We make chart recorders for process plants and sell them through dealers, who also stock the working units as spares.
We need a pneumatic servo actuator that turns an air signal into the position of the recorder's pen.

1. Volume: 3,000 a year.
2. A signal of 21 to 103 kPa swings the pen lever 24° and carries the pen link's 2 mm hole 20 mm toward the front, measured straight from end to end, in proportion within 2 % of scale.
3. Supply is dry air at 138 kPa. Use no more than 2 L/min of free air. There is no electricity in the case.
4. The pen linkage weighs 0.1 kg and resists with up to 5 N either way.
5. Full scale within 7 s either way, on continuous duty indoors, without hunting or buzzing.
6. Holding the pen still at normal supply must break or bend nothing. Either air line may reach 207 kPa.
7. If supply fails, the pen goes to the bottom of its scale.
8. A dealer's fitter sets the start from 0 to 48 kPa and the span from 69 to 122 kPa with an 8 mm spanner. Settings must stay put. Whatever raw supply air can clog must be cleanable in place.
9. Within 185 wide, 175 deep and 42 mm high; at most 0.6 kg.
10. Recorder interfaces, from the signal port's centre, with heights above the mounting face:
   - Signal: opening 8.2 × 12.7 mm, long side front to back, flat rim 32.5 high for our gasket.
   - Supply: 81.1 left, 0.9 behind, face 36.5 high; 1.6 mm hole in a seat 7 mm across and 1.5 deep for our O-ring.
   - Pen hole at low signal: about 33 left, 22 behind, 31 to 32 high.
   - Mounting holes, right/behind: 5.2 mm at 29.7/5.9; 4.2 at 29.7/−16.4; 3.7 at 47.2/10.4, 47.2/−5.9 and 47.2/−20.3.
11. We are an instrument maker. Our thinnest sheet metal is 0.3 mm, and assembly is by hand.

---

**1. What the pen asks for**

- A 20 mm travel over 24° needs a radius of 20 / (2 sin 12°) = 48.1 mm. I put the pen hole at 48.3 mm.
- The pen needs 5 N × 48.3 mm = 0.24 N m at the lever.
- The worst load is a pen held still while the servo pulls at full supply.

**2. Signal and muscle are kept apart**

- The simplest layout feeds the signal to a spring-loaded cylinder. With the cylinder chosen below, the signal's 82 kPa span gives 618 mm² × 0.082 MPa = 51 N. Pen drag takes 6 N of that at the rod, a 12 % error, so this layout fails the 2 % limit.
- I use a force balance instead. The signal fills a small bellows that tips a beam toward a nozzle. The nozzle's back pressure drives a cylinder from the 138 kPa supply. The cylinder swings the lever, and a spring from lever to beam restores the balance.

**3. A feedback spring that turns instead of stretching**

- The bellows has 100 mm² and acts 23.2 mm from the beam's pivot: 100 × 0.082 × 23.2 = 190 N mm over the span.
- A spring straight across the beam, level with the drive link, would stretch about 17 mm. It would act 62 mm from the beam's pivot and need 190 / (62 × 17) = 0.18 N/mm. In the same 0.5 mm wire that takes about 54 coils, 27 mm of solid body, but the lever arm's middle line lies only 6 mm in front of the beam.
- I lay the spring almost along the beam. Its length stays near 52.8 mm and its pull near 4.8 N, while its angle goes from 5.5° to 26.3°. The sideways pull gives 4.8 × (sin 26.3° − sin 5.5°) × 110 mm = 0.18 N m. The pull's 8 mm offset from the pivot supplies most of the rest.
- At mid-travel the same sum lies 1.3 % off a straight line. That uses much of the 2 %, and I accept it for the compact layout.

**4. A beam without friction**

- A 2 mm pin in a plain bush, under the bellows' 10.3 N, would drag with 10.3 × 0.15 × 1 mm = 1.5 N mm, or 0.8 % of span each way.
- Two crossed leaves of 0.3 mm spring stainless have no such drag. One passes through a window in the other. The tie leaf runs parallel to the bellows' thrust and takes it in tension.
- The nozzle stands 106 mm from the pivot, so it magnifies the bellows' motion 4.6 times. I estimate that its gap works between 0.075 and 0.04 mm.
- The nozzle stops the beam one way, which protects the bellows at 207 kPa. The left post stops it the other way after 2 mm.
- The beam is a 0.91 mm stainless channel, 16 mm high, tapering to 8 mm at the nozzle.

**5. Cylinder and return spring**

- A sliding piston seal would rub on π × 31.4 = 99 mm of bore. A rolling diaphragm leaves the rod's U-cup as the only rubbing seal, on 14 mm of circumference.
- Between the 31.4 mm bore and the 25.4 mm piston the effective diameter is 28.4 mm. Less the rod, that is 618 mm², or 85 N at 138 kPa.
- The return spring gives 19 N with the rod out and 47 N with it in. The link acts 40 to 42.5 mm from the lever's pivot, so the pen needs about 6 N at the rod. Air has 85 − 47 = 38 N left at its worst end, and the spring has 19 N at its own. An open nozzle leaves an estimated 8 kPa in the cylinder, which takes 5 N of those 19.
- Stroke is 19 mm, of which the scale takes 17.7.
- Without supply, the spring pushes the rod out and the pen goes to the bottom.

**6. Lever, link and a held pen**

- The lever is one folded piece of 0.91 mm C45 steel. It turns on two 2 mm pins in flanged polymer bushes.
- A 1.5 mm wire bail hooks into a strip on each cheek, so it pulls level with the rod.
- A held pen stalls the rod at 85 − 19 = 66 N. The rod pulls 9.4 mm above the bail's lower hook and 13.5 mm below its upper one, so they carry 39 and 27 N: 39 × 9.4 / 0.331 mm³ = 1,110 MPa. I estimate up to 1,300 with the bends, against 1,600. This is the most highly stressed piece.
- The link sits 4 mm off the rod's axis, which bends the threaded tip. I estimate 220 MPa there against 310.

**7. Two screws for the fitter**

- The zero nut moves 6.7 mm on a 0.5 mm pitch, about 13 turns. It loads a spring 42.8 mm from the beam's pivot.
- The span screw moves the feedback spring's end 12 mm along the lever in 24 turns. This changes both the pull and its radius.
- Both heads are 7.94 mm hexagons. Wave washers keep the screws from creeping.

**8. Air paths inside the casting**

- There are no hoses or cables. Air runs through a drilled riser and a channel under the floor. The channel's gasket is squeezed from 1 to 0.8 mm, and its cover bears on metal.
- A 0.25 mm supply orifice passes at most 200 m/s × 0.049 mm² × 2.36 = 1.4 L/min of free air.
- The plug on the front of the left post unscrews by hand, brings its 40 micron screen with it and leaves the orifice open to a wire.
- A 0.15 mm orifice slows the cylinder. A 0.3 mm capillary and a filler in the bellows damp the beam.

**9. Processes at 3,000 a year**

- **Base:** die-cast A380 aluminium, about 0.31 kg. In zinc it would weigh about 0.76 kg and break the mass limit alone. It has 1° of outside draft, cores from below and two slides. It is machined from four sides, then impregnated by an outside firm because its walls hold air.
- **Cylinder shell, plug, head, piston and rod, adjusting screws, nozzle, tubes and bellows ends:** turned, with faces that must run true cut in one chucking where possible.
- **Lever, strips, brackets and flexures:** laser-cut, and bent where needed. The beam's flanges are pressed in one stroke.
- **Rod end and nozzle block:** sawn from flat bar and milled.
- **Link and three springs:** bent and coiled from spring wire.
- **Zero nut:** moulded acetal, then tapped.
- **Diaphragm:** coated fabric formed hot, with a bead moulded on.
- **Bought:** bellows, jewel orifices, screen, capillary, U-cup, eight O-rings of 1 mm cord, wave washers, clips, pins and screws.

**10. Order of assembly**

1. Press the restrictor bush into the base and screw in its plug and screen.
2. Build the cylinder, seat it on the front block and fit its retainer.
3. Fit the transfer tube, gasket and channel cover from below.
4. Run on the rod collar and rod end. Screw in the soldered bellows, then fit the zero adjuster.
5. Build the lever with its link. Back off the collar, slip the link into the rod end, press in the pivot pins and lock the collar.
6. Set the zero spring on its nut, put in the welded beam group and clip the bellows' cap to the beam. Two dowels locate its bracket, one in a round hole and one in a slot, so their spacing may vary.
7. Hook on the feedback spring. Fit the nozzle block and nozzle.
8. Test for leaks at 207 kPa, set nozzle, zero and span, and lacquer the nozzle and the beam's screws.

For service, the nozzle unscrews from the rear and the transfer tube draws out from below.

**11. Check against the brief**

| Need | Verdict |
|---|---|
| 24°, 20 mm | Met: 20.1 mm |
| Within 2 % | To be tested; 1.3 % from geometry, before friction |
| Air use | Met: 1.4 L/min at most, of 2 allowed |
| No electricity | Met: it works by air and springs alone |
| 5 N either way | Met: 38 N by air and about 14 N by the spring, for 6 N needed |
| 7 s | To be tested; estimated 3.5 s rising, 5.5 s falling |
| Continuous duty | Life to be tested |
| No hunting or buzzing | To be tested. Estimated beam damping is only about 3 %, and half that if the rod seal had no friction |
| Held pen | To be tested; the link has the least margin |
| 207 kPa | To be tested for leaks; the bellows is rated for 300 kPa |
| Supply failure | Met by the return spring: at least 19 N once the line is empty, for 6 N needed |
| Zero and span ranges | To be tested at calibration; calculated to just reach both ends |
| Settings stay put | To be tested |
| Cleaning in place | Met for screen, supply orifice and nozzle; the damping orifice, which gets only screened air, needs the servo taken off its mount |
| Size | Met: 167 × 156 × 36.5 mm, within 185 × 175 × 42 |
| Mass | About 0.5 kg estimated; to be weighed |
| Interfaces | Met as drawn: ports and mounting holes at the listed places; pen hole 32.8 mm left, 22.4 behind, 31 to 31.9 high |
| 0.3 mm sheet | Met: the flexures use it |
| 3,000 a year, assembled by hand | To be tested; the assembly time isn't worked out |

design.py (build123d, millimetres) builds the pieces and their assembly, and ends with product, the parts list, where each made piece names the folder of its shop programs. Its other words: bodies: what moves as one, the first standing still; joins: how the copies of a body hold; joints: a tree, each at 0 in the pose drawn; holds_by: the pair that keeps a setting, or hand, or load; flexible: thin and springy; stops: copies that meet at the end of a range; loops: pins that close a linkage; couples: gears, screws, belts and cables; springs: their two ends; order: each copy with the way it comes from, and how far; show: about six seconds of the product at work; along: threaded on before the wire is fixed; flexes: a piece that bends as the hinge; slings: cloth or cord fast to two bodies; part_of: the larger machine; yearly: how many are made in a year; spec: the ratings, loads, sizes and flows of such a product; aside: pushed off its place meanwhile; drives: what moves each axis; tools: tool points with their payload. Part 1 of 3:

FILE: design.py
"""Pneumatic force-balance servo: an air signal of 21 to 103 kPa sets the angle of a pen lever.

The signal bellows tips the beam toward the nozzle; the back pressure draws the rod in; the wire link swings the
lever, and the lever turns the feedback spring across the beam until its pull balances the bellows.

Supply air at 138 kPa enters the left post and passes a screen and a jewel orifice into the riser. The riser feeds the
nozzle and, by a channel under the floor and the damping orifice in the transfer tube, the cylinder's rod end. The signal
enters the oval boss and passes a capillary in the bellows' foot. The casting is impregnated to hold the air.

The bellows has 100 mm2, stands 23 mm from the flexures and is fitted 0.18 short of its free length. As drawn the lever
swings 24 degrees between 21 and 103 kPa, in 3.5 s rising and 5.5 s falling; meanwhile the nozzle's gap closes from 0.075 to 0.04
and the cylinder's pressure rises from 32 to 77 kPa. The 0.7 cm3 of riser and channel soften the jet's push at the beam's 48 Hz,
and the capillary damps the beam, to 3 % or more in all. The zero screw sets the start from 0 to 48 kPa, and the span screw sets
the span from 69 to 122 kPa. The screws of beam, flexures and bracket, and the nozzle, are lacquered after calibration.
"""
from functools import cache
from math import atan2, cos, degrees, dist, radians, sin, tan

from build123d import *


AXIS_Z = 18  # height of the cylinder, beam, bellows, nozzle and both adjusters
SHEET, SHEET_MID, SHEET_THICK = 0.91, 1.21, 1.52  # 20, 18 and 16 gauge
LEAD_IN = 0.3
PITCH, FINE = {2: 0.4, 2.5: 0.45, 3: 0.5, 4: 0.7}, 0.5  # zero screw and nozzle have the fine pitch
CLEAR = {2: 2.4, 2.5: 2.9, 3: 3.4, 4: 4.5}
CORD, GLAND_W = 1, 1.3  # all O-rings, and the width of their grooves
DOWEL_LEN, STUD_CLIP = 6, (2.3, 6, 0.6)  # ISO 2338; DIN 6799: groove, outside, thickness

# Base casting; boxes are (x0, x1, y0, y1) at the underside
DRAFT, CORE_DRAFT, PIN_DRAFT, POCKET_DRAFT = 1, 2, 3, 5
HEIGHT, FLOOR, STEM_FLOOR, WALL, EDGE_R, ROOT_R = 36.5, 6.3, 4, 3, 0.7, 0.8
LEFT, RIGHT, REAR = -48, 117.3, 139.5
STEM_LEFT, STEM_RIGHT, BAR_FRONT, STEP_Y = -31, 42.7, 82.3, 83.7
BLOCK, BLOCK_R, BLOCK_EDGE_R, BLOCK_BEVEL = (STEM_LEFT, STEM_RIGHT, 0, 26.6), 2, 1.2, (3.8, 2.8)
BLOCK_RIBS, RIB = (-9, 9, 25), 2
SEAT_Y, SEAT_W, SEAT_Z, SEAT_HOLE = 27, 28.6, 9, 8  # the cylinder's seat on the block
CAN_WINDOW = (-11.5, 11.5, 27.5, 78.4)
ROD_WINDOW = (-10, 23, 90, 115.6)
POST_X, POST_W, POST_Y, POST_TOP, POST_HOLE_Z = 24.6, 12.8, (71.3, 80.55), 26, 16.5
POST_CORE_Y, POST_CORE_DEPTH = (73.5, 77.3), 12
POST_HOLE, POST_HOLE_DRAFT = 2.85, 0.7  # cast hole for a thread-rolling screw DIN 7500 M3
TOWER, TOWER_BEVEL = (LEFT, -35.4, 107.3, REAR), (1.2, 2)
FORK_Y, FORK_Z, FORK_STOCK, FORK_LEAD_Y = 126.5, (8.6, 31.7), 0.3, 138.5  # the gap in the left post that takes the lever
SPRING_RELIEF, SPRING_RELIEF_ANGLE = (8, 10, 2.2), 120  # (across, high, deep): lets the feedback spring swing past the post with the beam on its forward stop
TOWER_POCKETS, TOWER_POCKET_X = ((110, 119, 5, 15), (110, 119, 21, 32.5)), -44.4  # (y0, y1, z0, z1)
PIVOT = (-41.5, 134.5)
SUPPLY_Y, SUPPLY_D, SUPPLY_SEAT = 113, 1.6, (7, 1.5)  # seat for the host's O-ring
RISER_Y, RISER_D, RISER_TOP, BUSH_CORE = 121.5, 4, 25.5, 5.4
OVAL, OVAL_TOP, OVAL_RIM = (31.2, 48, 101.6, 122.6), 32, (14, 18.4, 0.5)
WELL, WELL_FLOOR = (8.2, 12.7), 22.5
SUMP_D, SUMP_Y, SUMP_FLOOR = 7, 110, 8
OVAL_CORE, OVAL_CORE_DEPTH = (34.2, 44, 115.5, 119.6), 13
LOBE_AT, LOBE_TOP, LOBE_SINK = (36.6, 95.4), 13, 5.8
LOBE = ((30.7, 89.2, 5.6), (39, 89.2, 5), (41.2, 91.2, 2), (46.5, 91.2, 1.5), (46.5, 116, 1.5), (30.7, 116, 3))
PEG_AT, PEG_D = (47.4, 88), 10.6
PEG_CORE = (6, 24)
PAD, PAD_TOP = (40, 62.5, 90.5, 123), 10.2
PAD_CORE, PAD_CORE_DEPTH = (41.5, 59.5, 95.5, 120.5), 3.7
LOBE_CORE, LOBE_CORE_DEPTH = (33.3, 45.5, 92.3, 105.8), 7
LUG, LUG_TOP, LUG_R = (97.6, RIGHT, BAR_FRONT, 87), 26.5, 3
RAILS, RAIL_TOP = ((109.5, 111.7), (113.7, RIGHT)), 10
PATCH, PATCH_FLOOR, PATCH_RIB, PATCH_PITCH, PATCH_RIBS = (77.2, 97.7, 80, 87), 3.7, (1, 0.9), 3, 7
FLOOR_HOLES = ((69.3, 118, 5.2), (69.3, 95.7, 4.2), (86.8, 122.5, 3.7), (86.8, 106.2, 3.7), (86.8, 91.8, 3.7))
MARK_DEPTH, FLOOR_SINK = 0.2, 0.4
EJECTOR_MARKS = ((-19, 6.5, HEIGHT, 8), (34.8, 19.4, HEIGHT, 8), (-POST_X, 75.8, POST_TOP, 5.6), (POST_X, 75.8, POST_TOP, 5.6), (*PEG_AT, HEIGHT, 6.5),
                 (PIVOT[0], 124, HEIGHT, 5.6), (PIVOT[0], 130.5, HEIGHT, 3), (69.5, 107.3, FLOOR, 5.6), (94, 130.3, FLOOR, 5.6), (-17.5, 111, FLOOR, 6.5))

# Air channel under the floor, with its gasket and cover
RECESS, RECESS_STOCK, RECESS_PLAY = 2.4, 0.4, 0.3
GASKET, GASKET_FITTED, GASKET_W, GASKET_PAD, GASKET_ROOM = 1, 0.8, 7.6, 8.4, 0.45  # in a groove, so that the cover bears on metal
QUILL_Y, QUILL_D, QUILL_BORE, QUILL_NECK, QUILL_LEN, QUILL_FOOT, QUILL_RINGS = 82.3, 4, 1.2, 2.4, 9.5, 1.4, (2.65, 7.35)
QUILL_PORT = (0.8, 0.8)  # cross hole and its height
QUILL_PLAY = 0.2  # lets the tube lean where the head lies up to 0.3 off its place
QUILL_MOUTH = (4.6, 1.5)  # lets the O-rings pass the channel's edges untouched
CHANNEL, CHANNEL_R, CHANNEL_W, CHANNEL_DEPTH = ((0, QUILL_Y), (-23, QUILL_Y), (-23, RISER_Y), (PIVOT[0], RISER_Y)), 8, 4, 1.4
COVER = ((-28, 77.8, 10), (12, 77.8, 3), (12, 88.2, 3), (-12, 88.2, 3), (-12, 132, 3), (-46.2, 132, 3), (-46.2, 109.1, 3), (-28, 109.1, 6))
COVER_SCREWS = ((7, 83.6), (-16.2, 89.1), (-16.7, 105.5), (-16.7, 126), (PIVOT[0], 114), (PIVOT[0], 127.8))
COVER_SINK, COVER_TAP_Z = 4.5, 6.8

# Cylinder; y values hold with the rod fully out
STROKE = 19  # the scale takes 17.7, the rest is overtravel at both ends
SHELL_D, SHELL_Y = 34.925, (28, 76)  # 1 3/8 inch tube
BORE, MOUTH, PLUG_LEN, HEAD_SEAT = 31.4, 33.4, 4, 5
PRESS, SHELL_LEAD = 0.06, (0.3, 0.8)  # interference of the plug; lead-in for the diaphragm's bead
HEAD_SCREW_Y, HEAD_SCREW_SINK, HEAD_TAP, KEY_X = 73, 0.1, 5.3, 7  # two screws hold the head in the shell, and a dowel clocks it in the retainer
PLUG_BOSS, PLUG_PILOT, PLUG_DISH, VENT_D = 17, 1.4, (19.5, 2.2), 3
SEAT_WAVE = 0.7  # a wave washer keeps the cylinder on its retainer
HEAD_RIM, HEAD_BOSS, HEAD_PILOT = (34.4, 0.8), 20, 8
HEAD_DISH, HEAD_LIP, PORT_D, PORT_R, SOCKET_DEPTH = 27.2, (30.3, 1), 1.6, 6.2, 4
ROD_SEAL_W, ROD_GLAND, GLAND_LEAD, STOP_WASHER = 1.9, (7.5, 2.3), (0.2, 0.3), (3.2, 7, 0.5)  # for a U-cup 4.5 x 7.5 x 1.9
GLAND_RING, GLAND_PRESS = (4.7, 9, 2.7), 0.03  # (bore, outside, length)
SKIN, CROWN_FITTED, FOLD_Y = 0.4, 0.3, 57  # polyester fabric, sold coated with nitrile on both sides
BEAD, BEAD_GROOVE = (1.5, 1.4), (1.2, 2.15)  # radial and axial sizes: the bore squeezes the bead 20 % into the head's groove
PISTON_D, PISTON_LAND, PISTON_BORE, PISTON_CROWN, PISTON_R = 25.4, (31.2, 3.5), 21.4, 2.5, 1.2
PISTON_COLLAR, DISC_D, STUD_PLAIN, ROD_RUN_OUT, ROD_LEAD = 7, 22, 4, 1.1, 0.8
ROD_BORE, ROD_D, ROD_THREAD, ROD_TIP, ROD_SHOULDER_Y, ROD_TIP_Y, ROD_STUD = 4.5, 4.45, 3, 4, 104.2, 113, 10
KEY_SOCKET, KEY_PILOT = (2, 2), (2.05, 2.5)  # for a 2 mm key ISO 2936, in the rod's tip and in the nozzle
COLLAR_AF, COLLAR_Y, COLLAR_SINK, COLLAR_BACK = 9.525, (106.6, 109.8), 5, 1.7  # it backs off to let the link in
ROD_END, ROD_END_X, ROD_END_LEN, ROD_END_MITRE = (9.525, 6.35), -1.55, 4.2, 20
WIRE_GROOVE = 1.587
RETAINER_HALF, RETAINER_STEP_X, RETAINER_Y, RETAINER_Z = 29.6, 17.2, 85.6, (8, 25.5)
RETURN_SPRING = dict(wire=1.5, outer=19, active_coils=6.5, free_length=49)  # 19 N out, 47 N in

# Lever group, about the pivot
PIN_D, PIN_LEN, PIN_SEAT, PIN_EYE, THRUST = 2, (12, 8), 1.98, 3, 0.5  # the eyes take flanged bushes
LEVER_Z = (FORK_Z[0] + THRUST, 31)
LEVER_SWING = 26
ARM_HALF = 3.7
LEVER_PLAN = ((-ARM_HALF, ARM_HALF, 2), (-ARM_HALF, -6, 2), (3, -6, 1), (7.2, -0.9, 1), (9.6, -0.9, 1), (26, -16.8, 1))  # root and front edge
LEVER_ARM_END, LEVER_SLOT_X, LEVER_BEND = 32.7, 26.6, 1.4
RIVET_D, RIVET_HOLE, RIVET_X = 1.4, 1.5, (15.5, 28.6)
SPARE_X, SPARE_D, SPARE_LOW_D = 21.5, 2.2, 3.4
STRIP_X, OUTPUT_X, OUTPUT_D = (12, 57), 48.3, 2
TAB_W, TAB_END, HOOK_Y = 7.8, 13, 9.7
WIRE_D, WIRE_HOLE, WIRE_R, WIRE_LEG = 1.5, 1.65, 3, (-4, COLLAR_Y[1] + WIRE_GROOVE / 2)
WIRE_CURL = (30, 60)  # the lower and upper hook curl past upright, so that the pull can't draw them out of the strips

# Span adjuster: x along its screw, y toward the frame's back
SPAN_AT, SPAN_SKEW = (41.5, -13.2), -4
BRIDGE_X, BRIDGE_Y, FRAME_END, FRAME_BACK, FRAME_LEG, FRAME_H = -7, (-4.7, 3.3), 20.6, 6, -3.8, 10
SLIDER_X, SLIDER_W, SLIDER_H, SLIDER_LEG, SLIDER_PLAY, SPAN_TRAVEL = 2.7, 9.6, 8, -2.7, 0.35, (-3, 9)
STUD_D, STUD_PRESS, STUD_HEAD, STUD_NECK, STUD_HOOK_Y, SLOT_W = 2, 0.03, (4, 1.3), (1.1, 1.1), 10.3, 2.3
HEX_AF, SPAN_HEAD, SPAN_THREAD, SPAN_PLAIN, SPAN_TIP_D, SPAN_TIP_X = 7.938, 5.6, 3, 4.5, 2.4, -10
WAVE, SPAN_CLIP, ZERO_CLIP = 0.5, (1.9, 4.5, 0.5), (4, 9, 0.7)  # DIN 6799: groove, outside, thickness
FEEDBACK_SPRING = dict(wire=0.5, outer=4.5, active_coils=40, free_length=33.5)  # open-wound at a pitch of 0.65, so without initial tension; pulls 4.8 N
ANCHOR_Y, ANCHOR_PITCH, ANCHOR_HOLE = 136.4, 3.6, 2  # the spring's eye goes through two holes in the flapper's leg

# Beam and its crossed flexures
BEAM_X, BEAM_Y, BEAM_H, BEAM_LOW, BEAM_TAPER, BEAM_FLANGE = (-46, 109), 140.5, 16, 8, (12.6, 37), 3
BEAM_TEETH, BEAM_TOOTH, BEAM_SLOT_X, BEAM_SLOT = (74.8, 94.8), (4.4, 2, 1.7), 84.4, (6, 3.6)
FLAPPER_FACE, FLAPPER_TAIL, FLAPPER_Z, NOZZLE_GAP, BEAM_PLAY = 7, (24, 6), (10.8, 22.4), 0.1, 2  # only the tail is welded
JIG_HOLE, FLAPPER_JIG_X, YOKE_JIG_X, TIE_JIG_Y = 1.3, -37.5, 66.7, (119.5, 135)  # pins of the welding fixture pass through these laps
LEAF = 0.3  # the thinnest sheet here
FLEX_AT = (62.2, 128)
FLEX_X, FLEX_H, FLEX_WINDOW_X, FLEX_WINDOW_H = (52.3, 71), 20.6, (58, 65.8), 11
TIE_Y, TIE_H = (117.5, 138), 8
BRACKET_Y, BRACKET_TOP, BRACKET_JOG, BRACKET_ARM_Z, FOOT_X, FOOT_END = 103.5, 22.5, 3.2, 13.5, 50, 121
FOOT_SCREWS = ((54.5, 102.5), (54.5, 114))
FOOT_DOWELS, DOWEL_HOLE, DOWEL_SLOT = ((52.2, 106.4), (57.3, 117.8)), 2.02, 2.5  # a hole for the first dowel, and a slot in line with it for the second
CLAMP_X, CLAMP_PITCH, CLAMP_H, CLAMP_T = 55, 10, 18.6, 2.66
YOKE_H, YOKE_LEG_Y = 10, 132

# Signal bellows
BELLOWS_X, BELLOWS_SEAT_Y, BELLOWS_SPOT = 39, 121.6, 17.5
BELLOWS_D, BELLOWS_NECK, BELLOWS_WALL, BELLOWS_FOLDS, BELLOWS_PITCH = 13.6, 9, 0.15, 7, 1.7
FOOT_AF, FOOT_HEX, FOOT_STEM, FOOT_SPIGOT, FOOT_BORE, FOOT_SEAL = 14.287, 2.6, 6.5, 1.5, 1.7, (6.9, 0.75)  # a 9/16 inch spanner clears the folds
CAPILLARY = (0.3, 1.6, 10)  # bore, outside, length
FOOT_RELIEF = (3, 1.5)
CAP_D, CAP_T, CAP_FILLER, CAP_STUD, CAP_PLAY, SOLDER_GAP = 11, 2, (7.6, 11.6), (3, 2.8), 0.1, 0.1

# Zero adjuster
ZERO_X, ZERO_D, ZERO_HEAD = 105, 5, 4.5
ZERO_THREAD, ZERO_RELIEF, ZERO_TIP, ZERO_TRAVEL = 4, (3.3, 1.1), 2, (-3, 3.7)  # the nut stops on the screw's shoulder and on a clip at its tip
NUT_Y, NUT_HUB, SPIGOT = (119.8, 123), (9, 2.5), (7.3, 4.3)
NUT_PLATE = ((-5.4, -2.8, 1), (-2.4, -5.8, 1), (7, -5.8, 1), (7, -10.8, 0.5), (8.4, -10.8, 0.5), (8.4, 11, 1), (7.6, 12, 0.5), (5.9, 12, 0.5),
             (5.5, 6, 2), (-2.4, 6, 1.5), (-5.4, 3.4, 1))  # guide fin below, pointer ear above
SEAT_FLANGE = (9, 1)
ZERO_SPRING = dict(wire=0.7, outer=9, active_coils=9, free_length=20)

# Restrictor and nozzle
BUSH_FLANGE, TIP_HEAD = (7, 1.4), (4.3, 3.4)
BUSH_D, BUSH_LEN, BUSH_PRESS, BUSH_GLAND, BUSH_TAP = 6, 18.6, 0.04, 1.4, 6
BUSH_NECK, BUSH_NECKS, BUSH_PORT, BUSH_PORTS = 5.2, ((4.4, 7.6), (12.6, 15.3)), 1.2, (6.9, 14)  # air in and air out
SUPPLY_JET, DAMPING_JET, JET_Z, JET_PRESS = (0.25, 2.4, 2), (0.15, 2.4, 1), 11, 0.02  # (bore, outside, length)
SCREEN, SCREEN_RIM, SCREEN_Z = (1.6, 1.9, 5.5), (2.34, 0.8), 5.2
TIP_THREAD, TIP_RELIEF, TIP_GLAND_Z, TIP_SPIGOT = 3, 1.1, -0.7, (1.66, 1.5)
NOZZLE_X, NOZZLE_LEN, NOZZLE_BORE, NOZZLE_LAND, NOZZLE_THREAD = -44.2, 13, 0.5, 1, 6
NOZZLE_STEPS, NOZZLE_SEAT, NOZZLE_PLAY = (5.7, 10.2), 4.76, 0.06  # from the tip: where the rear land and the thread begin
NOZZLE_RINGS, NOZZLE_NECK, NOZZLE_PORT = ((QUILL_NECK, 2.55), (3.15, 7.25)), (3, 3.85), (1, 4.7)  # (diameter, distance from the tip)
HOLDER, HOLDER_X, HOLDER_Y, HOLDER_RELIEF, HOLDER_Z = (9.525, 15.875), -45, 139.2, 4, (0.3, 10, 28.2)  # the nozzle block; its bottom, step and top
HOLDER_BEVEL, HOLDER_SCREW_Z, HOLDER_SINK, HOLDER_TAP, HOLDER_SEAT_X = 4, 4.4, (6, 1.6), 6.6, -39
HOLDER_BORES, HOLDER_PORT, BALL_D = (4.1, 8.75, 9.5), (1.9, 5), 2  # from the nozzle's tip: ends of the rear seat, tap hole and thread
FEED_X, FEED_Z, FEED_Y, FEED_RING_Y, FEED_SPIGOT, FEED_PRESS = -43.2, 24.8, 123.4, 125, (3, 2.8), 0.03

# Sizes that follow
OVAL_AT = ((OVAL[0] + OVAL[1]) / 2, (OVAL[2] + OVAL[3]) / 2)
LEAN = tan(radians(DRAFT))
POST_FACE = POST_Y[1] - 0.75
ROD_Y = SHELL_Y[1] - HEAD_SEAT
ROD_SEAL_Y = ROD_Y + GLAND_RING[2] + ROD_GLAND[1] - ROD_SEAL_W / 2
BEAD_Y = ROD_Y - BEAD_GROOVE[1]
DISC_Y = ROD_Y - STOP_WASHER[2] - SHEET_THICK
CROWN_Y = DISC_Y - CROWN_FITTED
PISTON_Y = SHELL_Y[0] + PLUG_LEN + STROKE
PISTON_GLAND = ROD_THREAD + 1.6 * CORD  # 20 % squeeze
RETURN_Y = (SHELL_Y[0] + PLUG_LEN - PLUG_DISH[1], CROWN_Y - PISTON_CROWN)
ZERO_SPRING_Y = (NUT_Y[1], BEAM_Y - SEAT_FLANGE[1])
ZERO_FACE_Y, ZERO_WAVE_Y = BAR_FRONT + LEAN * (AXIS_Z - HEX_AF / 2), LUG[3] - LEAN * (AXIS_Z - ZERO_D)
ZERO_THREAD_Y = (NUT_Y[0] - NUT_HUB[1], NUT_Y[1] + SPIGOT[1] + ZERO_TRAVEL[1])
BUSH_Y = TOWER[2] + LEAN * (AXIS_Z - BUSH_FLANGE[0] / 2)
STRIP_Z = (LEVER_Z[0] - SHEET, LEVER_Z[1])
NOZZLE_Y = BEAM_Y + 2 * SHEET + NOZZLE_GAP
HOLDER_REAR = HOLDER_Y + HOLDER[1]
HOLDER_DEPTHS = [HOLDER_REAR - NOZZLE_Y - z for z in HOLDER_BORES]
COVER_SEAT = RECESS - GASKET_FITTED
COVER_Z = COVER_SEAT - SHEET_THICK
SLIDER_BACK = FRAME_BACK - SHEET - SLIDER_PLAY
HOOK = (0, PIVOT[1] + HOOK_Y)
DOWEL_LINE = degrees(atan2(FOOT_DOWELS[1][1] - FOOT_DOWELS[0][1], FOOT_DOWELS[1][0] - FOOT_DOWELS[0][0]))
ANCHOR_X = BEAM_X[0] - SHEET
SPAN_PLANE = Plane((*SPAN_AT, AXIS_Z), x_dir=(cos(radians(SPAN_SKEW)), sin(radians(SPAN_SKEW)), 0))
SPAN_LEN = FRAME_END + WAVE - SPAN_TIP_X
SPAN_GROOVE = FRAME_END + WAVE - BRIDGE_X + SHEET
SPAN_THREAD_END = FRAME_END + WAVE - BRIDGE_X - 1
UP = (Align.CENTER, Align.CENTER, Align.MIN)
CUT = Mode.SUBTRACT


# Sketches and features that several pieces share

def outline(*corners):
    """A polygon from corners (x, y) or (x, y, radius)."""
    turn = sum(a[0] * b[1] - a[1] * b[0] for a, b in zip(corners, corners[1:] + corners[:1]))
    with BuildSketch() as sketch:
        Polygon(*[c[:2] for c in corners][::1 if turn > 0 else -1], align=None)
        for x, y, *radius in corners:
            if radius:
                fillet(sketch.vertices().sort_by_distance((x, y, 0))[0], radius[0])
    return sketch.sketch


def oblong(x0, x1, y0, y1, *radius):
    return outline((x0, y0, *radius), (x1, y0, *radius), (x1, y1, *radius), (x0, y1, *radius))


def ribbon(points, width, inner=None):
    """The section of a bent strip about its middle line; the inside radius is one thickness unless given."""
    inner, line = inner or width, [Vector(*p) for p in points]
    ways = [(b - a).normalized() for a, b in zip(line, line[1:])]
    sides = {1: [], -1: []}
    for point, before, after in zip(line, ways[:1] + ways, ways + ways[-1:]):
        mitre = Vector(0, 0, 1).cross(before + after) / (1 + before.dot(after)) * width / 2
        turn = before.cross(after).Z
        for side, corners in sides.items():
            corner = point + mitre * side
            corners.append((corner.X, corner.Y, inner + width * (turn * side < 0)) if abs(turn) > 1e-6 else (corner.X, corner.Y))
    return outline(*sides[-1], *sides[1][::-1])


def oval(at, width, length=None):
    """A circle, or a slot along y."""
    with BuildSketch() as sketch, Locations(at):
        SlotOverall(length, width, rotation=90) if length else Circle(width / 2)
    return sketch.sketch


def drafted(sketch, z0, z1, angle=DRAFT, mode=Mode.ADD, plane=Plane.XY):
    """Extrudes a plan from z0 to z1; it narrows on the way."""
    with BuildPart() as prism:
        extrude(sketch, z1 - z0)
        draft(prism.faces().sort_by(Axis.Z)[1:-1], Plane.XY, angle if z1 > z0 else -angle)
    add(plane.offset(z0) * prism.part, mode=mode)


def barrel(d, z0, z1, mode=Mode.ADD):
    with Locations((0, 0, z0)):
        Cylinder(d / 2, z1 - z0, align=UP, mode=mode)


def drilled(d, depth, z=0, way=1):
    """A blind hole with a 118 degree point, from z upward (way 1) or downward (way -1)."""
    with Locations(Location((0, 0, z), (90 - 90 * way, 0, 0))):
        barrel(d, 0, depth, CUT)
        with Locations((0, 0, depth)):
            Cone(d / 2, 0, d / 2 / tan(radians(59)), align=UP, mode=CUT)


def lead_in(d, z=0, way=1):
    """The chamfer at the mouth of a hole that runs from z upward (way 1) or downward (way -1)."""
    with Locations(Location((0, 0, z), (90 - 90 * way, 0, 0))):
        Cone(d / 2 + LEAD_IN, 0, d / 2 + LEAD_IN, align=UP, mode=CUT)


def key_socket(z):
    """A broached hexagon socket with chip room, from z downward."""
    drilled(*KEY_PILOT, z, -1)
    extrude(Plane.XY.offset(z) * outline(*[tuple(Vector(KEY_SOCKET[0] / 2 / cos(radians(30)), 0).rotate(Axis.Z, 60 * k))[:2] for k in range(6)]), -KEY_SOCKET[1], mode=CUT)


def hexagon(af, z0, z1):
    """A length of hexagon bar with its corners turned off at both ends."""
    with BuildPart() as bar:
        with BuildSketch(Plane.XY.offset(z0)):
            RegularPolygon(af / 2, 6, major_radius=False)
        extrude(amount=z1 - z0)
        r, step = af / 2 - 0.1, af / 10
        revolve(Plane.XZ * outline((0, z0), (r, z0), (r + step, z0 + step * 0.6), (r + step, z1 - step * 0.6), (r, z1), (0, z1)), Axis.Z, mode=Mode.INTERSECT)
    return bar.part


def rims(part, *circles):
    """The circular edges (diameter, z) of a turned piece."""
    return [e for e in part.edges().filter_by(GeomType.CIRCLE) for d, z in circles if abs(e.radius - d / 2) < 1e-4 and (e.arc_center - Vector(0, 0, z)).length < 1e-4]


def top_edges(part):
    return part.faces().sort_by(Axis.Z)[-1].outer_wire().edges()


def rearward(x, y, z=AXIS_Z):
    """A place whose z points to the rear."""
    return Location((x, y, z), (-90, 0, 0))


def forward(x, y, z=AXIS_Z):
    """A place whose z points to the front and whose y points up."""
    return Location((x, y, z), (90, 0, 0))


def downward(x, y, z):
    return Location((x, y, z), (180, 0, 0))


# Base

def bevelled_post(box, radius, side, bevel, edge):
    """A full-height post with a bevel along its left (-1) or right (1) top edge."""
    x = box[side > 0] - side * LEAN * HEIGHT
    with BuildPart() as post:
        drafted(oblong(*box, radius), 0, HEIGHT)
        wedge = outline((x - 2 * side * bevel[0], HEIGHT + bevel[1]), (x + side * bevel[0], HEIGHT + bevel[1]), (x + side * bevel[0], HEIGHT - 2 * bevel[1]))
        fillet(top_edges(post), edge)
        extrude(Plane.XZ * wedge, REAR + 1, both=True, mode=CUT)
    return post.part


def plain_post(sketch, top, edge=EDGE_R, angle=DRAFT):
    """A drafted post, or the steel of a pocket, with its top edge rounded."""
    with BuildPart() as post:
        drafted(sketch, 0, top, angle)
        fillet(top_edges(post), edge)
    return post.part


def floor_with(plan, height, *posts):
    """A floor and the posts that stand on it, each with a fillet round its root."""
    with BuildPart() as floor:
        for post in posts:
            with BuildPart() as footed:
                extrude(oblong(LEFT - WALL, RIGHT + WALL, -WALL, REAR + WALL), height)
                add(post)
                fillet(footed.faces().filter_by(Plane.XY).sort_by(Axis.Z)[1].inner_wires()[0].edges(), ROOT_R)
        drafted(plan, 0, height + 2 * ROOT_R, mode=Mode.INTERSECT)
        add(posts)
    return floor.part


def zero_lug():
    with BuildPart() as lug:
        drafted(oblong(*LUG), 0, LUG_TOP)
        left, right = top_edges(lug).filter_by(Axis.Y).sort_by(Axis.X)
        fillet(right, LUG_R)
        fillet(lug.edges().sort_by_distance(left.center())[0], LUG_R / 2)
        fillet([e for e in lug.edges() if e.center().Z > LUG_TOP - LUG_R and abs(e.tangent_at(0.5).Y) < 0.5], EDGE_R)
    return lug.part


def recess_plan(play):
    """The cover's outline with play; at the front it opens into the cylinder's window."""
    with BuildSketch() as plan:
        add(outline(*COVER))
        offset(amount=play)
        add(oblong(CAN_WINDOW[0] - 2, COVER[1][0] + play, CAN_WINDOW[3] - 4 - play, QUILL_Y + 3, 3))
    return plan.sketch


def channel_plan(width):
    with BuildSketch() as plan:
        with BuildLine():
            FilletPolyline(*CHANNEL, radius=CHANNEL_R)
            offset(amount=width / 2)
        make_face()
    return plan.sketch


def gasket_plan(room=0):
    """A strip along the channel, with a pad under the transfer tube."""
    with BuildSketch() as plan:
        add(channel_plan(GASKET_W + 2 * room))
        add(oval(CHANNEL[0], GASKET_PAD + 2 * room))
    return plan.sketch


@cache
def base_skin():
    """The casting's outside, before anything is cored from below or from the side."""
    stem = outline((STEM_LEFT, BLOCK[3] / 2), (STEM_RIGHT, BLOCK[3] / 2), (STEM_RIGHT, BAR_FRONT, 2), (PAD[1], BAR_FRONT), (PAD[1], PAD[2]), (STEM_LEFT, PAD[2]))
    crossbar = outline((STEM_LEFT, CAN_WINDOW[3] - 1), (POST_X, CAN_WINDOW[3] - 1), (POST_X, STEP_Y), (STEM_RIGHT, STEP_Y), (STEM_RIGHT + 3, BAR_FRONT), (RIGHT, BAR_FRONT, 1),
                       (RIGHT, REAR, 1.5), (LEFT, REAR, 1.5), (LEFT, TOWER[2], 1.5), (STEM_LEFT, TOWER[2], 4))
    posts = [plain_post(oblong(x - POST_W / 2, x + POST_W / 2, *POST_Y, 1.5), POST_TOP) for x in (-POST_X, POST_X)]
    rails = [plain_post(oblong(x0, x1, LUG[3] - 2, REAR - 3, 0.8), RAIL_TOP, 0.3) for x0, x1 in RAILS]
    lobe = plain_post(outline(*LOBE), LOBE_TOP)
    peg = Location((*PEG_AT, 0), (0, 0, 180)) * plain_post(oval((0, 0), PEG_D), HEIGHT)
    with BuildPart() as skin:
        # Stem with the front block, the cylinder's seat and its posts
        add(floor_with(stem, STEM_FLOOR, bevelled_post(BLOCK, BLOCK_R, -1, BLOCK_BEVEL, BLOCK_EDGE_R), *posts))
        extrude(Plane.YZ * outline((BLOCK[3] - WALL, 0), (CAN_WINDOW[2], 0), (SEAT_Y, SEAT_Z), (SEAT_Y, HEIGHT), (BLOCK[3] - WALL, HEIGHT)), SEAT_W / 2, both=True)
        # Crossbar with the left post, the pad, the lobe, the round post, the zero lug and the rails of its nut
        add(floor_with(crossbar, FLOOR, bevelled_post(TOWER, 1.5, 1, TOWER_BEVEL, EDGE_R), plain_post(oblong(*PAD, 1), PAD_TOP, 0.3), lobe,
                       peg, zero_lug(), *rails))
        # Oval boss
        add(plain_post(outline((OVAL[0], OVAL[2], 8), (OVAL[1], OVAL[2], 8), (OVAL[1], OVAL[3], 8), (OVAL[0], OVAL[3], 3)), OVAL_TOP, 0.5))
        drafted(oval(OVAL_AT, *OVAL_RIM[:2]), OVAL_TOP, OVAL_TOP + OVAL_RIM[2], 20)
        # Windows and the signal well
        for window in (CAN_WINDOW, ROD_WINDOW):
            drafted(oblong(*window, 0.8), 0, FLOOR, -CORE_DRAFT, CUT)
        extrude(Plane.XY.offset(STEM_FLOOR) * oblong(-SHELL_D / 2, SHELL_D / 2, SHELL_Y[1], CAN_WINDOW[3] + 0.3), FLOOR, mode=CUT)
        mouth = OVAL_TOP + OVAL_RIM[2]
        add(downward(*OVAL_AT, mouth) * plain_post(oval((0, 0), *WELL), mouth - WELL_FLOOR, EDGE_R, CORE_DRAFT), mode=CUT)
        add(downward(OVAL_AT[0], SUMP_Y, WELL_FLOOR + 1) * plain_post(oval((0, 0), SUMP_D), WELL_FLOOR + 1 - SUMP_FLOOR, ROOT_R, PIN_DRAFT), mode=CUT)
        # Ribbed patch
        drafted(oblong(*PATCH), FLOOR, PATCH_FLOOR, POCKET_DRAFT, CUT)
        for k in range(PATCH_RIBS):
            x = PATCH[0] + k * PATCH_PITCH - 0.2
            drafted(oblong(x, x + PATCH_RIB[0], BAR_FRONT + 0.3, PATCH[3]), PATCH_FLOOR, PATCH_FLOOR + PATCH_RIB[1], POCKET_DRAFT)
        for x, y, z, d in EJECTOR_MARKS:
            with Locations((x, y)):
                barrel(d, z - MARK_DEPTH, z, CUT)
    return skin.part


@cache
def base_hollows():
    """What the lower die half cores out"""
    walls = (BLOCK[0] + WALL * 1.5, *BLOCK_RIBS, BLOCK[1] - WALL / 2)
    with BuildPart() as hollows:
        for x0, x1 in zip(walls, walls[1:]):
            add(plain_post(oblong(x0 + RIB / 2, x1 - RIB / 2, WALL, BLOCK[3] - WALL, 3), HEIGHT - WALL, 1.5, CORE_DRAFT))
        for x in (-POST_X, POST_X):
            add(plain_post(oblong(x - POST_W / 2 + WALL, x + POST_W / 2 - WALL, *POST_CORE_Y, 1.5), POST_CORE_DEPTH, EDGE_R, PIN_DRAFT))
        add(plain_post(oblong(*PAD_CORE, 2), PAD_CORE_DEPTH, ROOT_R, POCKET_DRAFT))
        add(plain_post(oblong(*LOBE_CORE, 2), LOBE_CORE_DEPTH, ROOT_R, POCKET_DRAFT))
        add(plain_post(oblong(*OVAL_CORE, 1.8), OVAL_CORE_DEPTH, ROOT_R, PIN_DRAFT))
        add(plain_post(oval(PEG_AT, PEG_CORE[0]), PEG_CORE[1], ROOT_R, CORE_DRAFT))
        add(plain_post(recess_plan(RECESS_PLAY - RECESS_STOCK), COVER_SEAT - RECESS_STOCK, ROOT_R, POCKET_DRAFT))
        add(plain_post(channel_plan(CHANNEL_W), RECESS + CHANNEL_DEPTH, EDGE_R, POCKET_DRAFT))
    return hollows.part


@cache
def tower_hollows():
    """What the left slide cores out of the left post."""
    with BuildPart() as hollows:
        for pocket in TOWER_POCKETS:
            add(Plane.YZ.offset(LEFT) * plain_post(oblong(*pocket, 2), TOWER_POCKET_X - LEFT, ROOT_R, POCKET_DRAFT))
    return hollows.part


@cache
def seat_hollows():
    """What the rear slide cores out: the fork's gap and the restrictor's seat with their stock, the hole that centres and vents the cylinder, and those of the retainer's screws."""
    with BuildPart() as hollows:
        gap = oblong(LEFT - WALL, TOWER[1] + WALL, FORK_Z[0] + FORK_STOCK, FORK_Z[1] - FORK_STOCK, 2)
        add(Plane.XZ.offset(-REAR) * plain_post(gap, REAR - FORK_Y - FORK_STOCK, ROOT_R))
        drafted(oval((PIVOT[0], AXIS_Z), BUSH_CORE), -FORK_Y - 1, WALL - TOWER[2], CORE_DRAFT, plane=Plane.XZ)
        drafted(oval((0, AXIS_Z), SEAT_HOLE), -SEAT_Y, 2 * WALL - SEAT_Y, POCKET_DRAFT, plane=Plane.XZ)
        for x in (-POST_X, POST_X):
            drafted(oval((x, POST_HOLE_Z), POST_HOLE), -POST_Y[1], WALL - POST_Y[0], POST_HOLE_DRAFT, plane=Plane.XZ)
        add(base_hollows(), mode=CUT)
    return hollows.part


@cache
def base_casting():
    with BuildPart() as casting:
        add(base_skin())
        for hollows in (base_hollows(), tower_hollows(), seat_hollows()):
            add(hollows, mode=CUT)
    return casting.part


def make_base():
    with BuildPart() as base:
        add(base_casting())
        # From below: the cover's recess and screws, the gasket's groove, the riser, the bracket's dowels
        extrude(recess_plan(RECESS_PLAY), COVER_SEAT, mode=CUT)
        extrude(gasket_plan(GASKET_ROOM), RECESS, mode=CUT)
        with Locations(*COVER_SCREWS):
            barrel(2, 0, COVER_TAP_Z, CUT)
            drilled(2 - PITCH[2], COVER_TAP_Z + 0.8)
        with Locations((0, QUILL_Y)):
            barrel(QUILL_D, 0, FLOOR, CUT)
            drilled(*QUILL_MOUTH, RECESS)
        with Locations((PIVOT[0], RISER_Y)):
            drilled(RISER_D, RISER_TOP)
        with Locations(*FOOT_DOWELS):
            barrel(PIN_SEAT, 0, PAD_TOP, CUT)
            lead_in(PIN_SEAT, PAD_TOP, -1)
        # From above: pivot seats, supply port, mounting holes and the bracket's threads
        with Locations(PIVOT):
            barrel(PIN_SEAT, 0, HEIGHT, CUT)
            lead_in(PIN_SEAT)
            lead_in(PIN_SEAT, HEIGHT, -1)
        with Locations((PIVOT[0], SUPPLY_Y)):
            barrel(SUPPLY_SEAT[0], HEIGHT - SUPPLY_SEAT[1], HEIGHT, CUT)
            barrel(SUPPLY_D, AXIS_Z, HEIGHT, CUT)
        for x, y, d in FLOOR_HOLES:
            with Locations((x, y)):
                barrel(d, 0, FLOOR, CUT)
                lead_in(d + 2 * (FLOOR_SINK - LEAD_IN), FLOOR, -1)
        with Locations(*FOOT_SCREWS):
            barrel(4, 0, PAD_TOP, CUT)
        with Locations((*LOBE_AT, LOBE_TOP)):
            barrel(4, -LOBE_TOP, 0, CUT)
            Cone(0, LOBE_SINK / 2, LOBE_SINK / 2, align=(Align.CENTER, Align.CENTER, Align.MAX), mode=CUT)
        for x in (-POST_X, POST_X):
            extrude(Plane.XY.offset(RETAINER_Z[0] - 0.5) * oblong(x - POST_W / 2, x + POST_W / 2, POST_FACE, POST_Y[1]), POST_TOP, mode=CUT)
        # From the rear: the fork's gap with its lead-in and the spring's relief, the seats of nozzle block, feed tube, restrictor and bellows
        extrude(Plane.XY.offset(FORK_Z[0]) * oblong(LEFT, TOWER[1], FORK_Y, REAR), FORK_Z[1] - FORK_Z[0], mode=CUT)
        flare = REAR - FORK_LEAD_Y
        mouth = outline((FORK_LEAD_Y, FORK_Z[0]), (REAR, FORK_Z[0] - flare), (REAR, FORK_Z[1] + flare), (FORK_LEAD_Y, FORK_Z[1]))
        extrude(Plane.YZ.offset(LEFT) * mouth, TOWER[1] - LEFT, mode=CUT)
        drafted(oval((TOWER[1], AXIS_Z), *SPRING_RELIEF[:2]), -FORK_Y, SPRING_RELIEF[2] - FORK_Y, SPRING_RELIEF_ANGLE / 2, CUT, Plane.XZ)
        extrude(oblong(LEFT, HOLDER_SEAT_X, HOLDER_Y, REAR + 1), FORK_Z[0], mode=CUT)
        with Locations(forward(HOLDER_X, HOLDER_Y, HOLDER_SCREW_Z)):
            barrel(3, 0, HOLDER_TAP, CUT)
            drilled(3 - PITCH[3], HOLDER_TAP + 1)
        with Locations(forward(FEED_X, FORK_Y, FEED_Z)):
            barrel(QUILL_D, 0, FORK_Y - FEED_Y + LEAD_IN, CUT)
            drilled(QUILL_D - 0.2, FORK_Y - FEED_Y + 1)
            lead_in(QUILL_D)
        with Locations(rearward(PIVOT[0], 0)):
            barrel(BUSH_D, TOWER[2], FORK_Y, CUT)
        with Locations(forward(BELLOWS_X, BELLOWS_SEAT_Y)):
            barrel(BELLOWS_SPOT, -2, 0, CUT)
            barrel(FOOT_SEAL[0], 0, FOOT_SEAL[1], CUT)
            barrel(4, 0, BELLOWS_SEAT_Y - SUMP_Y, CUT)
        # From the front: the zero screw's bearing
        with Locations(rearward(ZERO_X, 0)):
            barrel(ZERO_D + 0.1, *LUG[2:], CUT)
    return base.part


def make_gasket():
    with BuildPart() as gasket:
        extrude(gasket_plan(), GASKET)
    return gasket.part


def make_channel_cover():
    with BuildPart() as cover:
        extrude(outline(*COVER), SHEET_THICK)
        with Locations(*[downward(x, y, 0) for x, y in COVER_SCREWS]):
            CounterSinkHole(CLEAR[2] / 2, COVER_SINK / 2, counter_sink_angle=90)
    return cover.part


def make_transfer_tube():
    """Bridges from the channel up into the cylinder head; it stands on the gasket, takes the air by a cross hole and carries the damping orifice on top."""
    with BuildPart() as tube:
        barrel(QUILL_D - QUILL_PLAY, QUILL_FOOT, QUILL_LEN)
        for z in QUILL_RINGS:
            barrel(QUILL_D, z - GLAND_W / 2, z + GLAND_W / 2, CUT)
        barrel(QUILL_NECK, 0, QUILL_LEN)
        Hole(QUILL_BORE / 2)
        barrel(DAMPING_JET[1] - JET_PRESS, QUILL_LEN - DAMPING_JET[2], QUILL_LEN, CUT)
        drilled(SUPPLY_D, DAMPING_JET[2] + 0.1, QUILL_LEN, -1)
        chamfer(rims(tube, (QUILL_D - QUILL_PLAY, QUILL_LEN)), LEAD_IN)
        with Locations(Location((0, 0, QUILL_PORT[1]), (0, 90, 0))):
            Hole(QUILL_PORT[0] / 2)
    return tube.part


# Cylinder

def head_screws(radius, z):
    """The places of the two screws in the shell's flanks, with z pointing inward."""
    return [Location((side * radius, 0, z), (0, -90 * side, 0)) for side in (-1, 1)]


def make_cylinder_shell():
    length = SHELL_Y[1] - SHELL_Y[0]
    with BuildPart() as shell:
        barrel(SHELL_D, 0, length)
        barrel(BORE, 0, length, CUT)
        barrel(MOUTH, 0, PLUG_LEN, CUT)
        with Locations((0, 0, length - SHELL_LEAD[1])):
            Cone(BORE / 2, BORE / 2 + SHELL_LEAD[0], SHELL_LEAD[1], align=UP, mode=CUT)
        chamfer(rims(shell, (SHELL_D, 0), (SHELL_D, length)), 0.2)
        with Locations(*head_screws(SHELL_D / 2, HEAD_SCREW_Y - SHELL_Y[0])):
            barrel(CLEAR[2], 0, WALL, CUT)
            Cone(COVER_SINK / 2 + HEAD_SCREW_SINK, 0, COVER_SINK / 2 + HEAD_SCREW_SINK, align=UP, mode=CUT)
    return shell.part


def make_spring_plug():
    """Closes the vented end, seats the return spring and stops the piston."""
    seat, pilot = SEAT_Y - SHELL_Y[0], SEAT_HOLE - 0.4
    with BuildPart() as plug:
        barrel(MOUTH + PRESS, 0, PLUG_LEN)
        barrel(PLUG_BOSS, seat + SEAT_WAVE, 0)
        barrel(pilot, seat - PLUG_PILOT, 0)
        barrel(PLUG_DISH[0], PLUG_LEN - PLUG_DISH[1], PLUG_LEN, CUT)
        Hole(VENT_D / 2)
        chamfer(rims(plug, (MOUTH + PRESS, PLUG_LEN), (pilot, seat - PLUG_PILOT)), LEAD_IN)
    return plug.part


def make_cylinder_head():
    """Holds the diaphragm's bead in a groove, guides the rod, seats its seal in an open gland, and takes the air from below; z = 0 on the shell's end."""
    boss, groove, gland = RETAINER_Y - SHELL_Y[1], BEAD_Y - SHELL_Y[1], GLAND_RING[2] - HEAD_SEAT
    nose, spigot = groove - HEAD_LIP[1], BORE - 0.08
    with BuildPart() as head:
        barrel(HEAD_LIP[0], nose, groove)
        barrel(BORE - 2 * BEAD_GROOVE[0], groove, 0)
        barrel(spigot, -HEAD_SEAT, 0)
        barrel(HEAD_RIM[0], 0, HEAD_RIM[1])
        barrel(HEAD_BOSS, 0, boss)
        barrel(HEAD_PILOT - 0.2, boss, boss + SHEET_THICK)
        barrel(HEAD_DISH, nose, -HEAD_SEAT, CUT)
        Hole(ROD_BORE / 2)
        barrel(GLAND_RING[1], -HEAD_SEAT, gland, CUT)
        barrel(ROD_GLAND[0], gland, gland + ROD_GLAND[1], CUT)
        with Locations((0, 0, gland)):
            Cone(ROD_GLAND[0] / 2 + GLAND_LEAD[0], ROD_GLAND[0] / 2, GLAND_LEAD[1], align=UP, mode=CUT)
        chamfer(rims(head, (HEAD_LIP[0], nose), (HEAD_BOSS, boss), (HEAD_PILOT - 0.2, boss + SHEET_THICK), (GLAND_RING[1], -HEAD_SEAT)), LEAD_IN)
        with Locations((0, PORT_R)):
            drilled(PORT_D, QUILL_Y - ROD_Y, -HEAD_SEAT)
        with Locations(forward(0, HEAD_BOSS / 2, QUILL_Y - SHELL_Y[1])):
            barrel(QUILL_D, 0, SOCKET_DEPTH, CUT)
            drilled(QUILL_D - 0.2, SOCKET_DEPTH)
            lead_in(QUILL_D + LEAD_IN)
        with Locations(*head_screws(BORE / 2, HEAD_SCREW_Y - SHELL_Y[1])):
            barrel(2, 0, HEAD_TAP, CUT)
            drilled(2 - PITCH[2], HEAD_TAP + 1)
        with Locations(downward(KEY_X, 0, boss)):
            barrel(PIN_SEAT, 0, DOWEL_LEN - SHEET_THICK, CUT)
            drilled(PIN_D - 0.2, DOWEL_LEN - SHEET_THICK)
            lead_in(PIN_SEAT)
    return head.part


def make_gland_ring():
    """Pressed onto a shoulder in the head, either way round; it shuts the rod seal in, stops the piston and stays clear of the rod"""
    bore, outside, length = GLAND_RING[0], GLAND_RING[1] + GLAND_PRESS, GLAND_RING[2]
    with BuildPart() as gland:
        barrel(outside, 0, length)
        Hole(bore / 2)
        chamfer(gland.edges().filter_by(GeomType.CIRCLE), LEAD_IN)
    return gland.part


def make_diaphragm():
    """Rolling diaphragm as it lies with the rod out: over the piston, round the fold and back along the bore; z = 0 on the piston's crown."""
    bore, skirt, fold, end = BORE / 2, PISTON_D / 2, FOLD_Y - CROWN_Y, BEAD_Y + BEAD[1] - CROWN_Y
    with BuildPart() as diaphragm:
        with BuildSketch(Plane.XZ) as section:
            with BuildLine():
                Polyline((skirt, fold), (skirt, 0), (PISTON_COLLAR / 2, 0), (PISTON_COLLAR / 2, SKIN), (skirt + SKIN, SKIN), (skirt + SKIN, fold))
                Polyline((bore, fold), (bore, end), (bore - SKIN, end), (bore - SKIN, fold))
                for inset in (0, SKIN):
                    CenterArc(((bore + skirt) / 2, fold), (bore - skirt) / 2 - inset, 180, 180)
            make_face()
            for inset in (0, SKIN):
                fillet(section.vertices().sort_by_distance((skirt + inset, inset, 0))[0], PISTON_R + inset)
        revolve(axis=Axis.Z)
    return diaphragm.part


def make_diaphragm_bead():
    """Vulcanised inside the diaphragm's rim; it seals and anchors it in the head's groove."""
    with BuildPart() as bead:
        barrel(BORE - 2 * SKIN, 0, BEAD[1])
        Hole(BORE / 2 - BEAD[0])
    return bead.part


def make_piston():
    crown = CROWN_Y - PISTON_Y
    with BuildPart() as piston:
        barrel(PISTON_D, 0, crown)
        barrel(PISTON_LAND[0], 0, PISTON_LAND[1])
        barrel(PISTON_COLLAR, crown, crown + CROWN_FITTED)
        barrel(PISTON_BORE, 0, crown - PISTON_CROWN, CUT)
        Hole((ROD_THREAD + 0.1) / 2)
        barrel(PISTON_GLAND, crown + CROWN_FITTED - GLAND_W, crown + CROWN_FITTED, CUT)
        fillet(rims(piston, (PISTON_D, crown)), PISTON_R)
        chamfer(rims(piston, (PISTON_LAND[0], 0), PISTON_LAND, (PISTON_BORE, 0)), LEAD_IN)
    return piston.part


def make_clamp_disc():
    with BuildPart() as disc:
        barrel(DISC_D, 0, SHEET_THICK)
        Hole(ROD_THREAD / 2 + 0.1)
    return disc.part


def make_rod():
    """z = 0 at the shoulder that bears on the stop washer; a key in the tip holds it while the piston's nut is tightened."""
    shoulder, tip = ROD_SHOULDER_Y - ROD_Y, ROD_TIP_Y - ROD_Y
    with BuildPart() as rod:
        barrel(ROD_THREAD, -ROD_STUD, 0)
        barrel(ROD_D, 0, shoulder - ROD_LEAD)
        with Locations((0, 0, shoulder - ROD_LEAD)):
            Cone(ROD_D / 2, ROD_TIP / 2, ROD_LEAD, align=UP)  # lead-in for the seal
        barrel(ROD_TIP, shoulder, tip)
        chamfer(rims(rod, (ROD_THREAD, -ROD_STUD), (ROD_TIP, tip)), LEAD_IN)
        key_socket(tip)
    return rod.part


def make_rod_collar():
    """Jam nut of the rod end, whose groove it shuts; both run on the rod's thread."""
    with BuildPart() as collar:
        add(hexagon(COLLAR_AF, 0, COLLAR_Y[1] - COLLAR_Y[0]))
        with Locations(Rot(180, 0, 0)):
            CounterSinkHole(ROD_TIP / 2, COLLAR_SINK / 2, counter_sink_angle=90)
    return collar.part

def make_rod_end():
    """The link's upright turns in a groove of its front face; its mitred end clears the span slider."""
    half, rise = ROD_END[0] / 2, ROD_END[0] / 2 * tan(radians(ROD_END_MITRE))
    with BuildPart() as end:
        extrude(outline((ROD_END_X - half, 0), (ROD_END_X + half, 0), (ROD_END_X + half, ROD_END_LEN - rise), (ROD_END_X - half, ROD_END_LEN + rise)), ROD_END[1] / 2, both=True)
        with Locations(rearward(0, 0, 0)):
            Hole(ROD_TIP / 2)
        with Locations((WIRE_LEG[0], WIRE_GROOVE / 2)):
            Box(WIRE_GROOVE, WIRE_GROOVE, ROD_END[1], mode=CUT)
    return end.part


def make_retainer():
    """Hat strap that holds the cylinder against the block; y = 0 on the posts, z = 0 on the rod."""
    ear, crown = SHEET_THICK / 2, RETAINER_Y - POST_FACE + SHEET_THICK / 2
    half = ((RETAINER_STEP_X, crown), (RETAINER_STEP_X, ear), (RETAINER_HALF, ear))
    with BuildPart() as retainer:
        extrude(Plane.XY.offset(RETAINER_Z[0] - AXIS_Z) * ribbon([(-x, y) for x, y in half[::-1]] + list(half), SHEET_THICK, 1.2), RETAINER_Z[1] - RETAINER_Z[0])
        with Locations(rearward(0, 0, 0)):
            Hole(HEAD_PILOT / 2)
        with Locations(rearward(KEY_X, 0, 0)):
            Hole(PIN_D / 2 + 0.1)
        with Locations(*[rearward(x, 0, POST_HOLE_Z - AXIS_Z) for x in (-POST_X, POST_X)]):
            Hole(CLEAR[3] / 2)
    return retainer.part


# Lever group

def make_link_wire():
    """A bail whose ends hook into both strips."""
    run, height = dist(WIRE_LEG, HOOK) - WIRE_R, STRIP_Z[1] - STRIP_Z[0]
    with BuildPart() as wire:
        with BuildLine(Plane.XZ):
            JernArc((run, WIRE_R), (1, 0), WIRE_R, -90 - WIRE_CURL[0])
            FilletPolyline((run, WIRE_R), (0, WIRE_R), (0, height - WIRE_R), (run, height - WIRE_R), radius=WIRE_R)
            JernArc((run, height - WIRE_R), (1, 0), WIRE_R, 90 + WIRE_CURL[1])
        with BuildSketch(Plane.XY.offset(height / 2)):
            Circle(WIRE_D / 2)
        sweep()
    return wire.part


def make_lever():
    """One blank: two cheeks, the bridge between them, and a wing that frames the span screw. The pivot is the z axis."""
    half = SHEET / 2
    low, high, web = LEVER_Z[0] + half - AXIS_Z, LEVER_Z[1] - half - AXIS_Z, BRIDGE_X - half
    slot_x = LEVER_SLOT_X - SPAN_AT[0]
    front, bridge_front, bridge_rear, slot = [tuple(SPAN_PLANE.from_local_coords(p))[:2] for p in
                                              ((slot_x, BRIDGE_Y[0]), (0, BRIDGE_Y[0]), (0, BRIDGE_Y[1]), (slot_x, BRIDGE_Y[1]))]
    with BuildPart() as lever:
        fork = ribbon(((-2 * SPAN_AT[0], low), (web, low), (web, high), (-2 * SPAN_AT[0], high)), SHEET, LEVER_BEND)
        extrude(SPAN_PLANE * Rot(90, 0, 0) * fork, SPAN_AT[0], both=True)
        cheek = outline(*LEVER_PLAN[:-1], (*front, 1), bridge_front, bridge_rear, (*slot, 0.8), (LEVER_SLOT_X, -ARM_HALF, 0.8), (LEVER_ARM_END, -ARM_HALF, 0.5), (LEVER_ARM_END, ARM_HALF, 0.5))
        extrude(cheek, HEIGHT, mode=Mode.INTERSECT)
        wing = ribbon(((web, 0), (web, FRAME_BACK - half), (FRAME_END - half, FRAME_BACK - half), (FRAME_END - half, FRAME_LEG)), SHEET, LEVER_BEND)
        extrude(SPAN_PLANE * wing, FRAME_H / 2, both=True)
        Hole(PIN_EYE / 2)
        with Locations(*[(x, 0) for x in RIVET_X]):
            Hole(RIVET_HOLE / 2)
        with Locations((SPARE_X, 0)):
            barrel(SPARE_LOW_D, 0, AXIS_Z, CUT)
            barrel(SPARE_D, AXIS_Z, HEIGHT, CUT)
        with Locations(SPAN_PLANE.location * Rot(0, 90, 0)):
            barrel(SPAN_TIP_D + 0.1, SPAN_TIP_X, 0, CUT)
            barrel(SPAN_THREAD + 0.1, 0, FRAME_END, CUT)
        with BuildSketch(SPAN_PLANE * Rot(-90, 0, 0)), Locations((SLIDER_X + sum(SPAN_TRAVEL) / 2, 0)):
            SlotOverall(SPAN_TRAVEL[1] - SPAN_TRAVEL[0] + STUD_D, SLOT_W)
        extrude(amount=FRAME_BACK, mode=CUT)
    return lever.part


def make_output_strip():
    """One on the upper cheek drives the pen. A second, under the lower cheek, takes the link's other end"""
    tab = HOOK[0] - PIVOT[0]
    with BuildPart() as strip:
        extrude(outline((STRIP_X[0], -ARM_HALF, 0.4), (STRIP_X[1], -ARM_HALF, 0.4), (STRIP_X[1], ARM_HALF, 0.4), (tab + TAB_W / 2, ARM_HALF, 1.5), (tab + TAB_W / 2, TAB_END, 3.7),
                        (tab - TAB_W / 2, TAB_END, 3.7), (tab - TAB_W / 2, ARM_HALF, 1.5), (STRIP_X[0], ARM_HALF, 0.4)), SHEET)
        for x, y, d in (*[(x, 0, RIVET_HOLE) for x in RIVET_X], (SPARE_X, 0, SPARE_D), (OUTPUT_X, 0, OUTPUT_D), (tab, HOOK_Y, WIRE_HOLE)):
            with Locations((x, y)):
                Hole(d / 2)
    return strip.part


def make_span_screw():
    """z = 0 under the head."""
    with BuildPart() as screw:
        add(hexagon(HEX_AF, -SPAN_HEAD, 0))
        barrel(SPAN_THREAD, 0, SPAN_THREAD_END)
        chamfer(rims(screw, (SPAN_THREAD, SPAN_THREAD_END)), LEAD_IN)
        barrel(SPAN_TIP_D, 0, SPAN_LEN)
        barrel(SPAN_TIP_D, SPAN_GROOVE, SPAN_GROOVE + SPAN_CLIP[2] + 0.1, CUT)
        barrel(SPAN_CLIP[0], 0, SPAN_LEN - LEAD_IN)  # groove for E-clip DIN 6799 1.9
        chamfer(rims(screw, (SPAN_TIP_D, SPAN_LEN)), LEAD_IN)
    return screw.part


def make_span_slider():
    side, back = (SLIDER_W - SHEET_MID) / 2, SLIDER_BACK - SHEET_MID / 2
    with BuildPart() as slider:
        extrude(ribbon(((-side, SLIDER_LEG), (-side, back), (side, back), (side, SLIDER_LEG)), SHEET_MID, 0.8), SLIDER_H / 2, both=True)
        with Locations(Rot(0, 90, 0)):
            Hole(SPAN_THREAD / 2)
        with Locations(rearward(0, 0, 0)):
            Hole(STUD_D / 2)
    return slider.part


def make_spring_stud():
    """Pressed into the slider, runs in the frame's slot and carries the feedback spring; z = 0 under the head."""
    hook = STUD_HOOK_Y - SLIDER_BACK + SHEET_MID
    with BuildPart() as stud:
        barrel(STUD_HEAD[0], -STUD_HEAD[1], 0)
        barrel(STUD_D + STUD_PRESS, 0, SHEET_MID)
        with Locations((0, 0, SHEET_MID)):
            Cone((STUD_D + STUD_PRESS) / 2, (STUD_D - 0.05) / 2, LEAD_IN, align=UP)
        barrel(STUD_D - 0.05, 0, hook - STUD_NECK[1] / 2)
        barrel(STUD_NECK[0], 0, hook + STUD_NECK[1] / 2)
        barrel(STUD_D - 0.05, hook + STUD_NECK[1] / 2, hook + 1.5 * STUD_NECK[1])
        chamfer(rims(stud, (STUD_HEAD[0], -STUD_HEAD[1]), (STUD_D - 0.05, hook + 1.5 * STUD_NECK[1])), LEAD_IN)
    return stud.part


# Beam group

def beam_plan(inset=0, past=0):
    """The beam seen from the front, made narrower by inset and longer by past."""
    low, high = BEAM_LOW / 2 - inset, BEAM_H / 2 - inset
    edge = ((BEAM_X[0] - past, low), (BEAM_TAPER[0], low, 20 + inset), (BEAM_TAPER[1], high, 20 - inset), (BEAM_X[1] + past, high))
    return outline(*edge, *[(x, -y, *r) for x, y, *r in edge[::-1]])


def beam_form(inset, top, past=0):
    """The solid that the channel's outside (inset 0) or inside (inset SHEET) encloses."""
    with BuildPart() as form:
        extrude(Plane.XY.offset(inset - SHEET) * beam_plan(inset, past), top + SHEET - inset)
        fillet(form.edges().group_by(Axis.Z)[0].filter_by(Axis.Y, reverse=True), 2 * SHEET - inset)
    return form.part


def make_beam():
    """Tapered channel; z = 0 on the web's inner face, flanges toward +z."""
    root, tip, rise = BEAM_TOOTH
    teeth = [corner for x in BEAM_TEETH[::-1] for corner in ((x + root / 2, BEAM_FLANGE), (x + tip / 2, BEAM_FLANGE + rise), (x - tip / 2, BEAM_FLANGE + rise), (x - root / 2, BEAM_FLANGE))]
    with BuildPart() as beam:
        add(beam_form(0, BEAM_FLANGE + rise))
        add(beam_form(SHEET, BEAM_H, 1), mode=CUT)
        for side, edge in ((-1, teeth), (1, [])):
            trim = outline((BEAM_X[0], BEAM_H), (BEAM_X[1], BEAM_H), (BEAM_X[1], BEAM_FLANGE), *edge, (BEAM_X[0], BEAM_FLANGE))
            extrude(Plane.XZ * trim, side * BEAM_H, mode=CUT)
        with BuildSketch():
            with Locations((BEAM_SLOT_X, 0)):
                SlotOverall(*BEAM_SLOT)
            for x, d in ((BELLOWS_X, CAP_STUD[0] + 0.2), (ZERO_X, CLEAR[2.5]), (FLAPPER_JIG_X, JIG_HOLE), (YOKE_JIG_X, JIG_HOLE)):
                with Locations((x, 0)):
                    Circle(d / 2)
        extrude(amount=-SHEET, mode=CUT)
    return beam.part
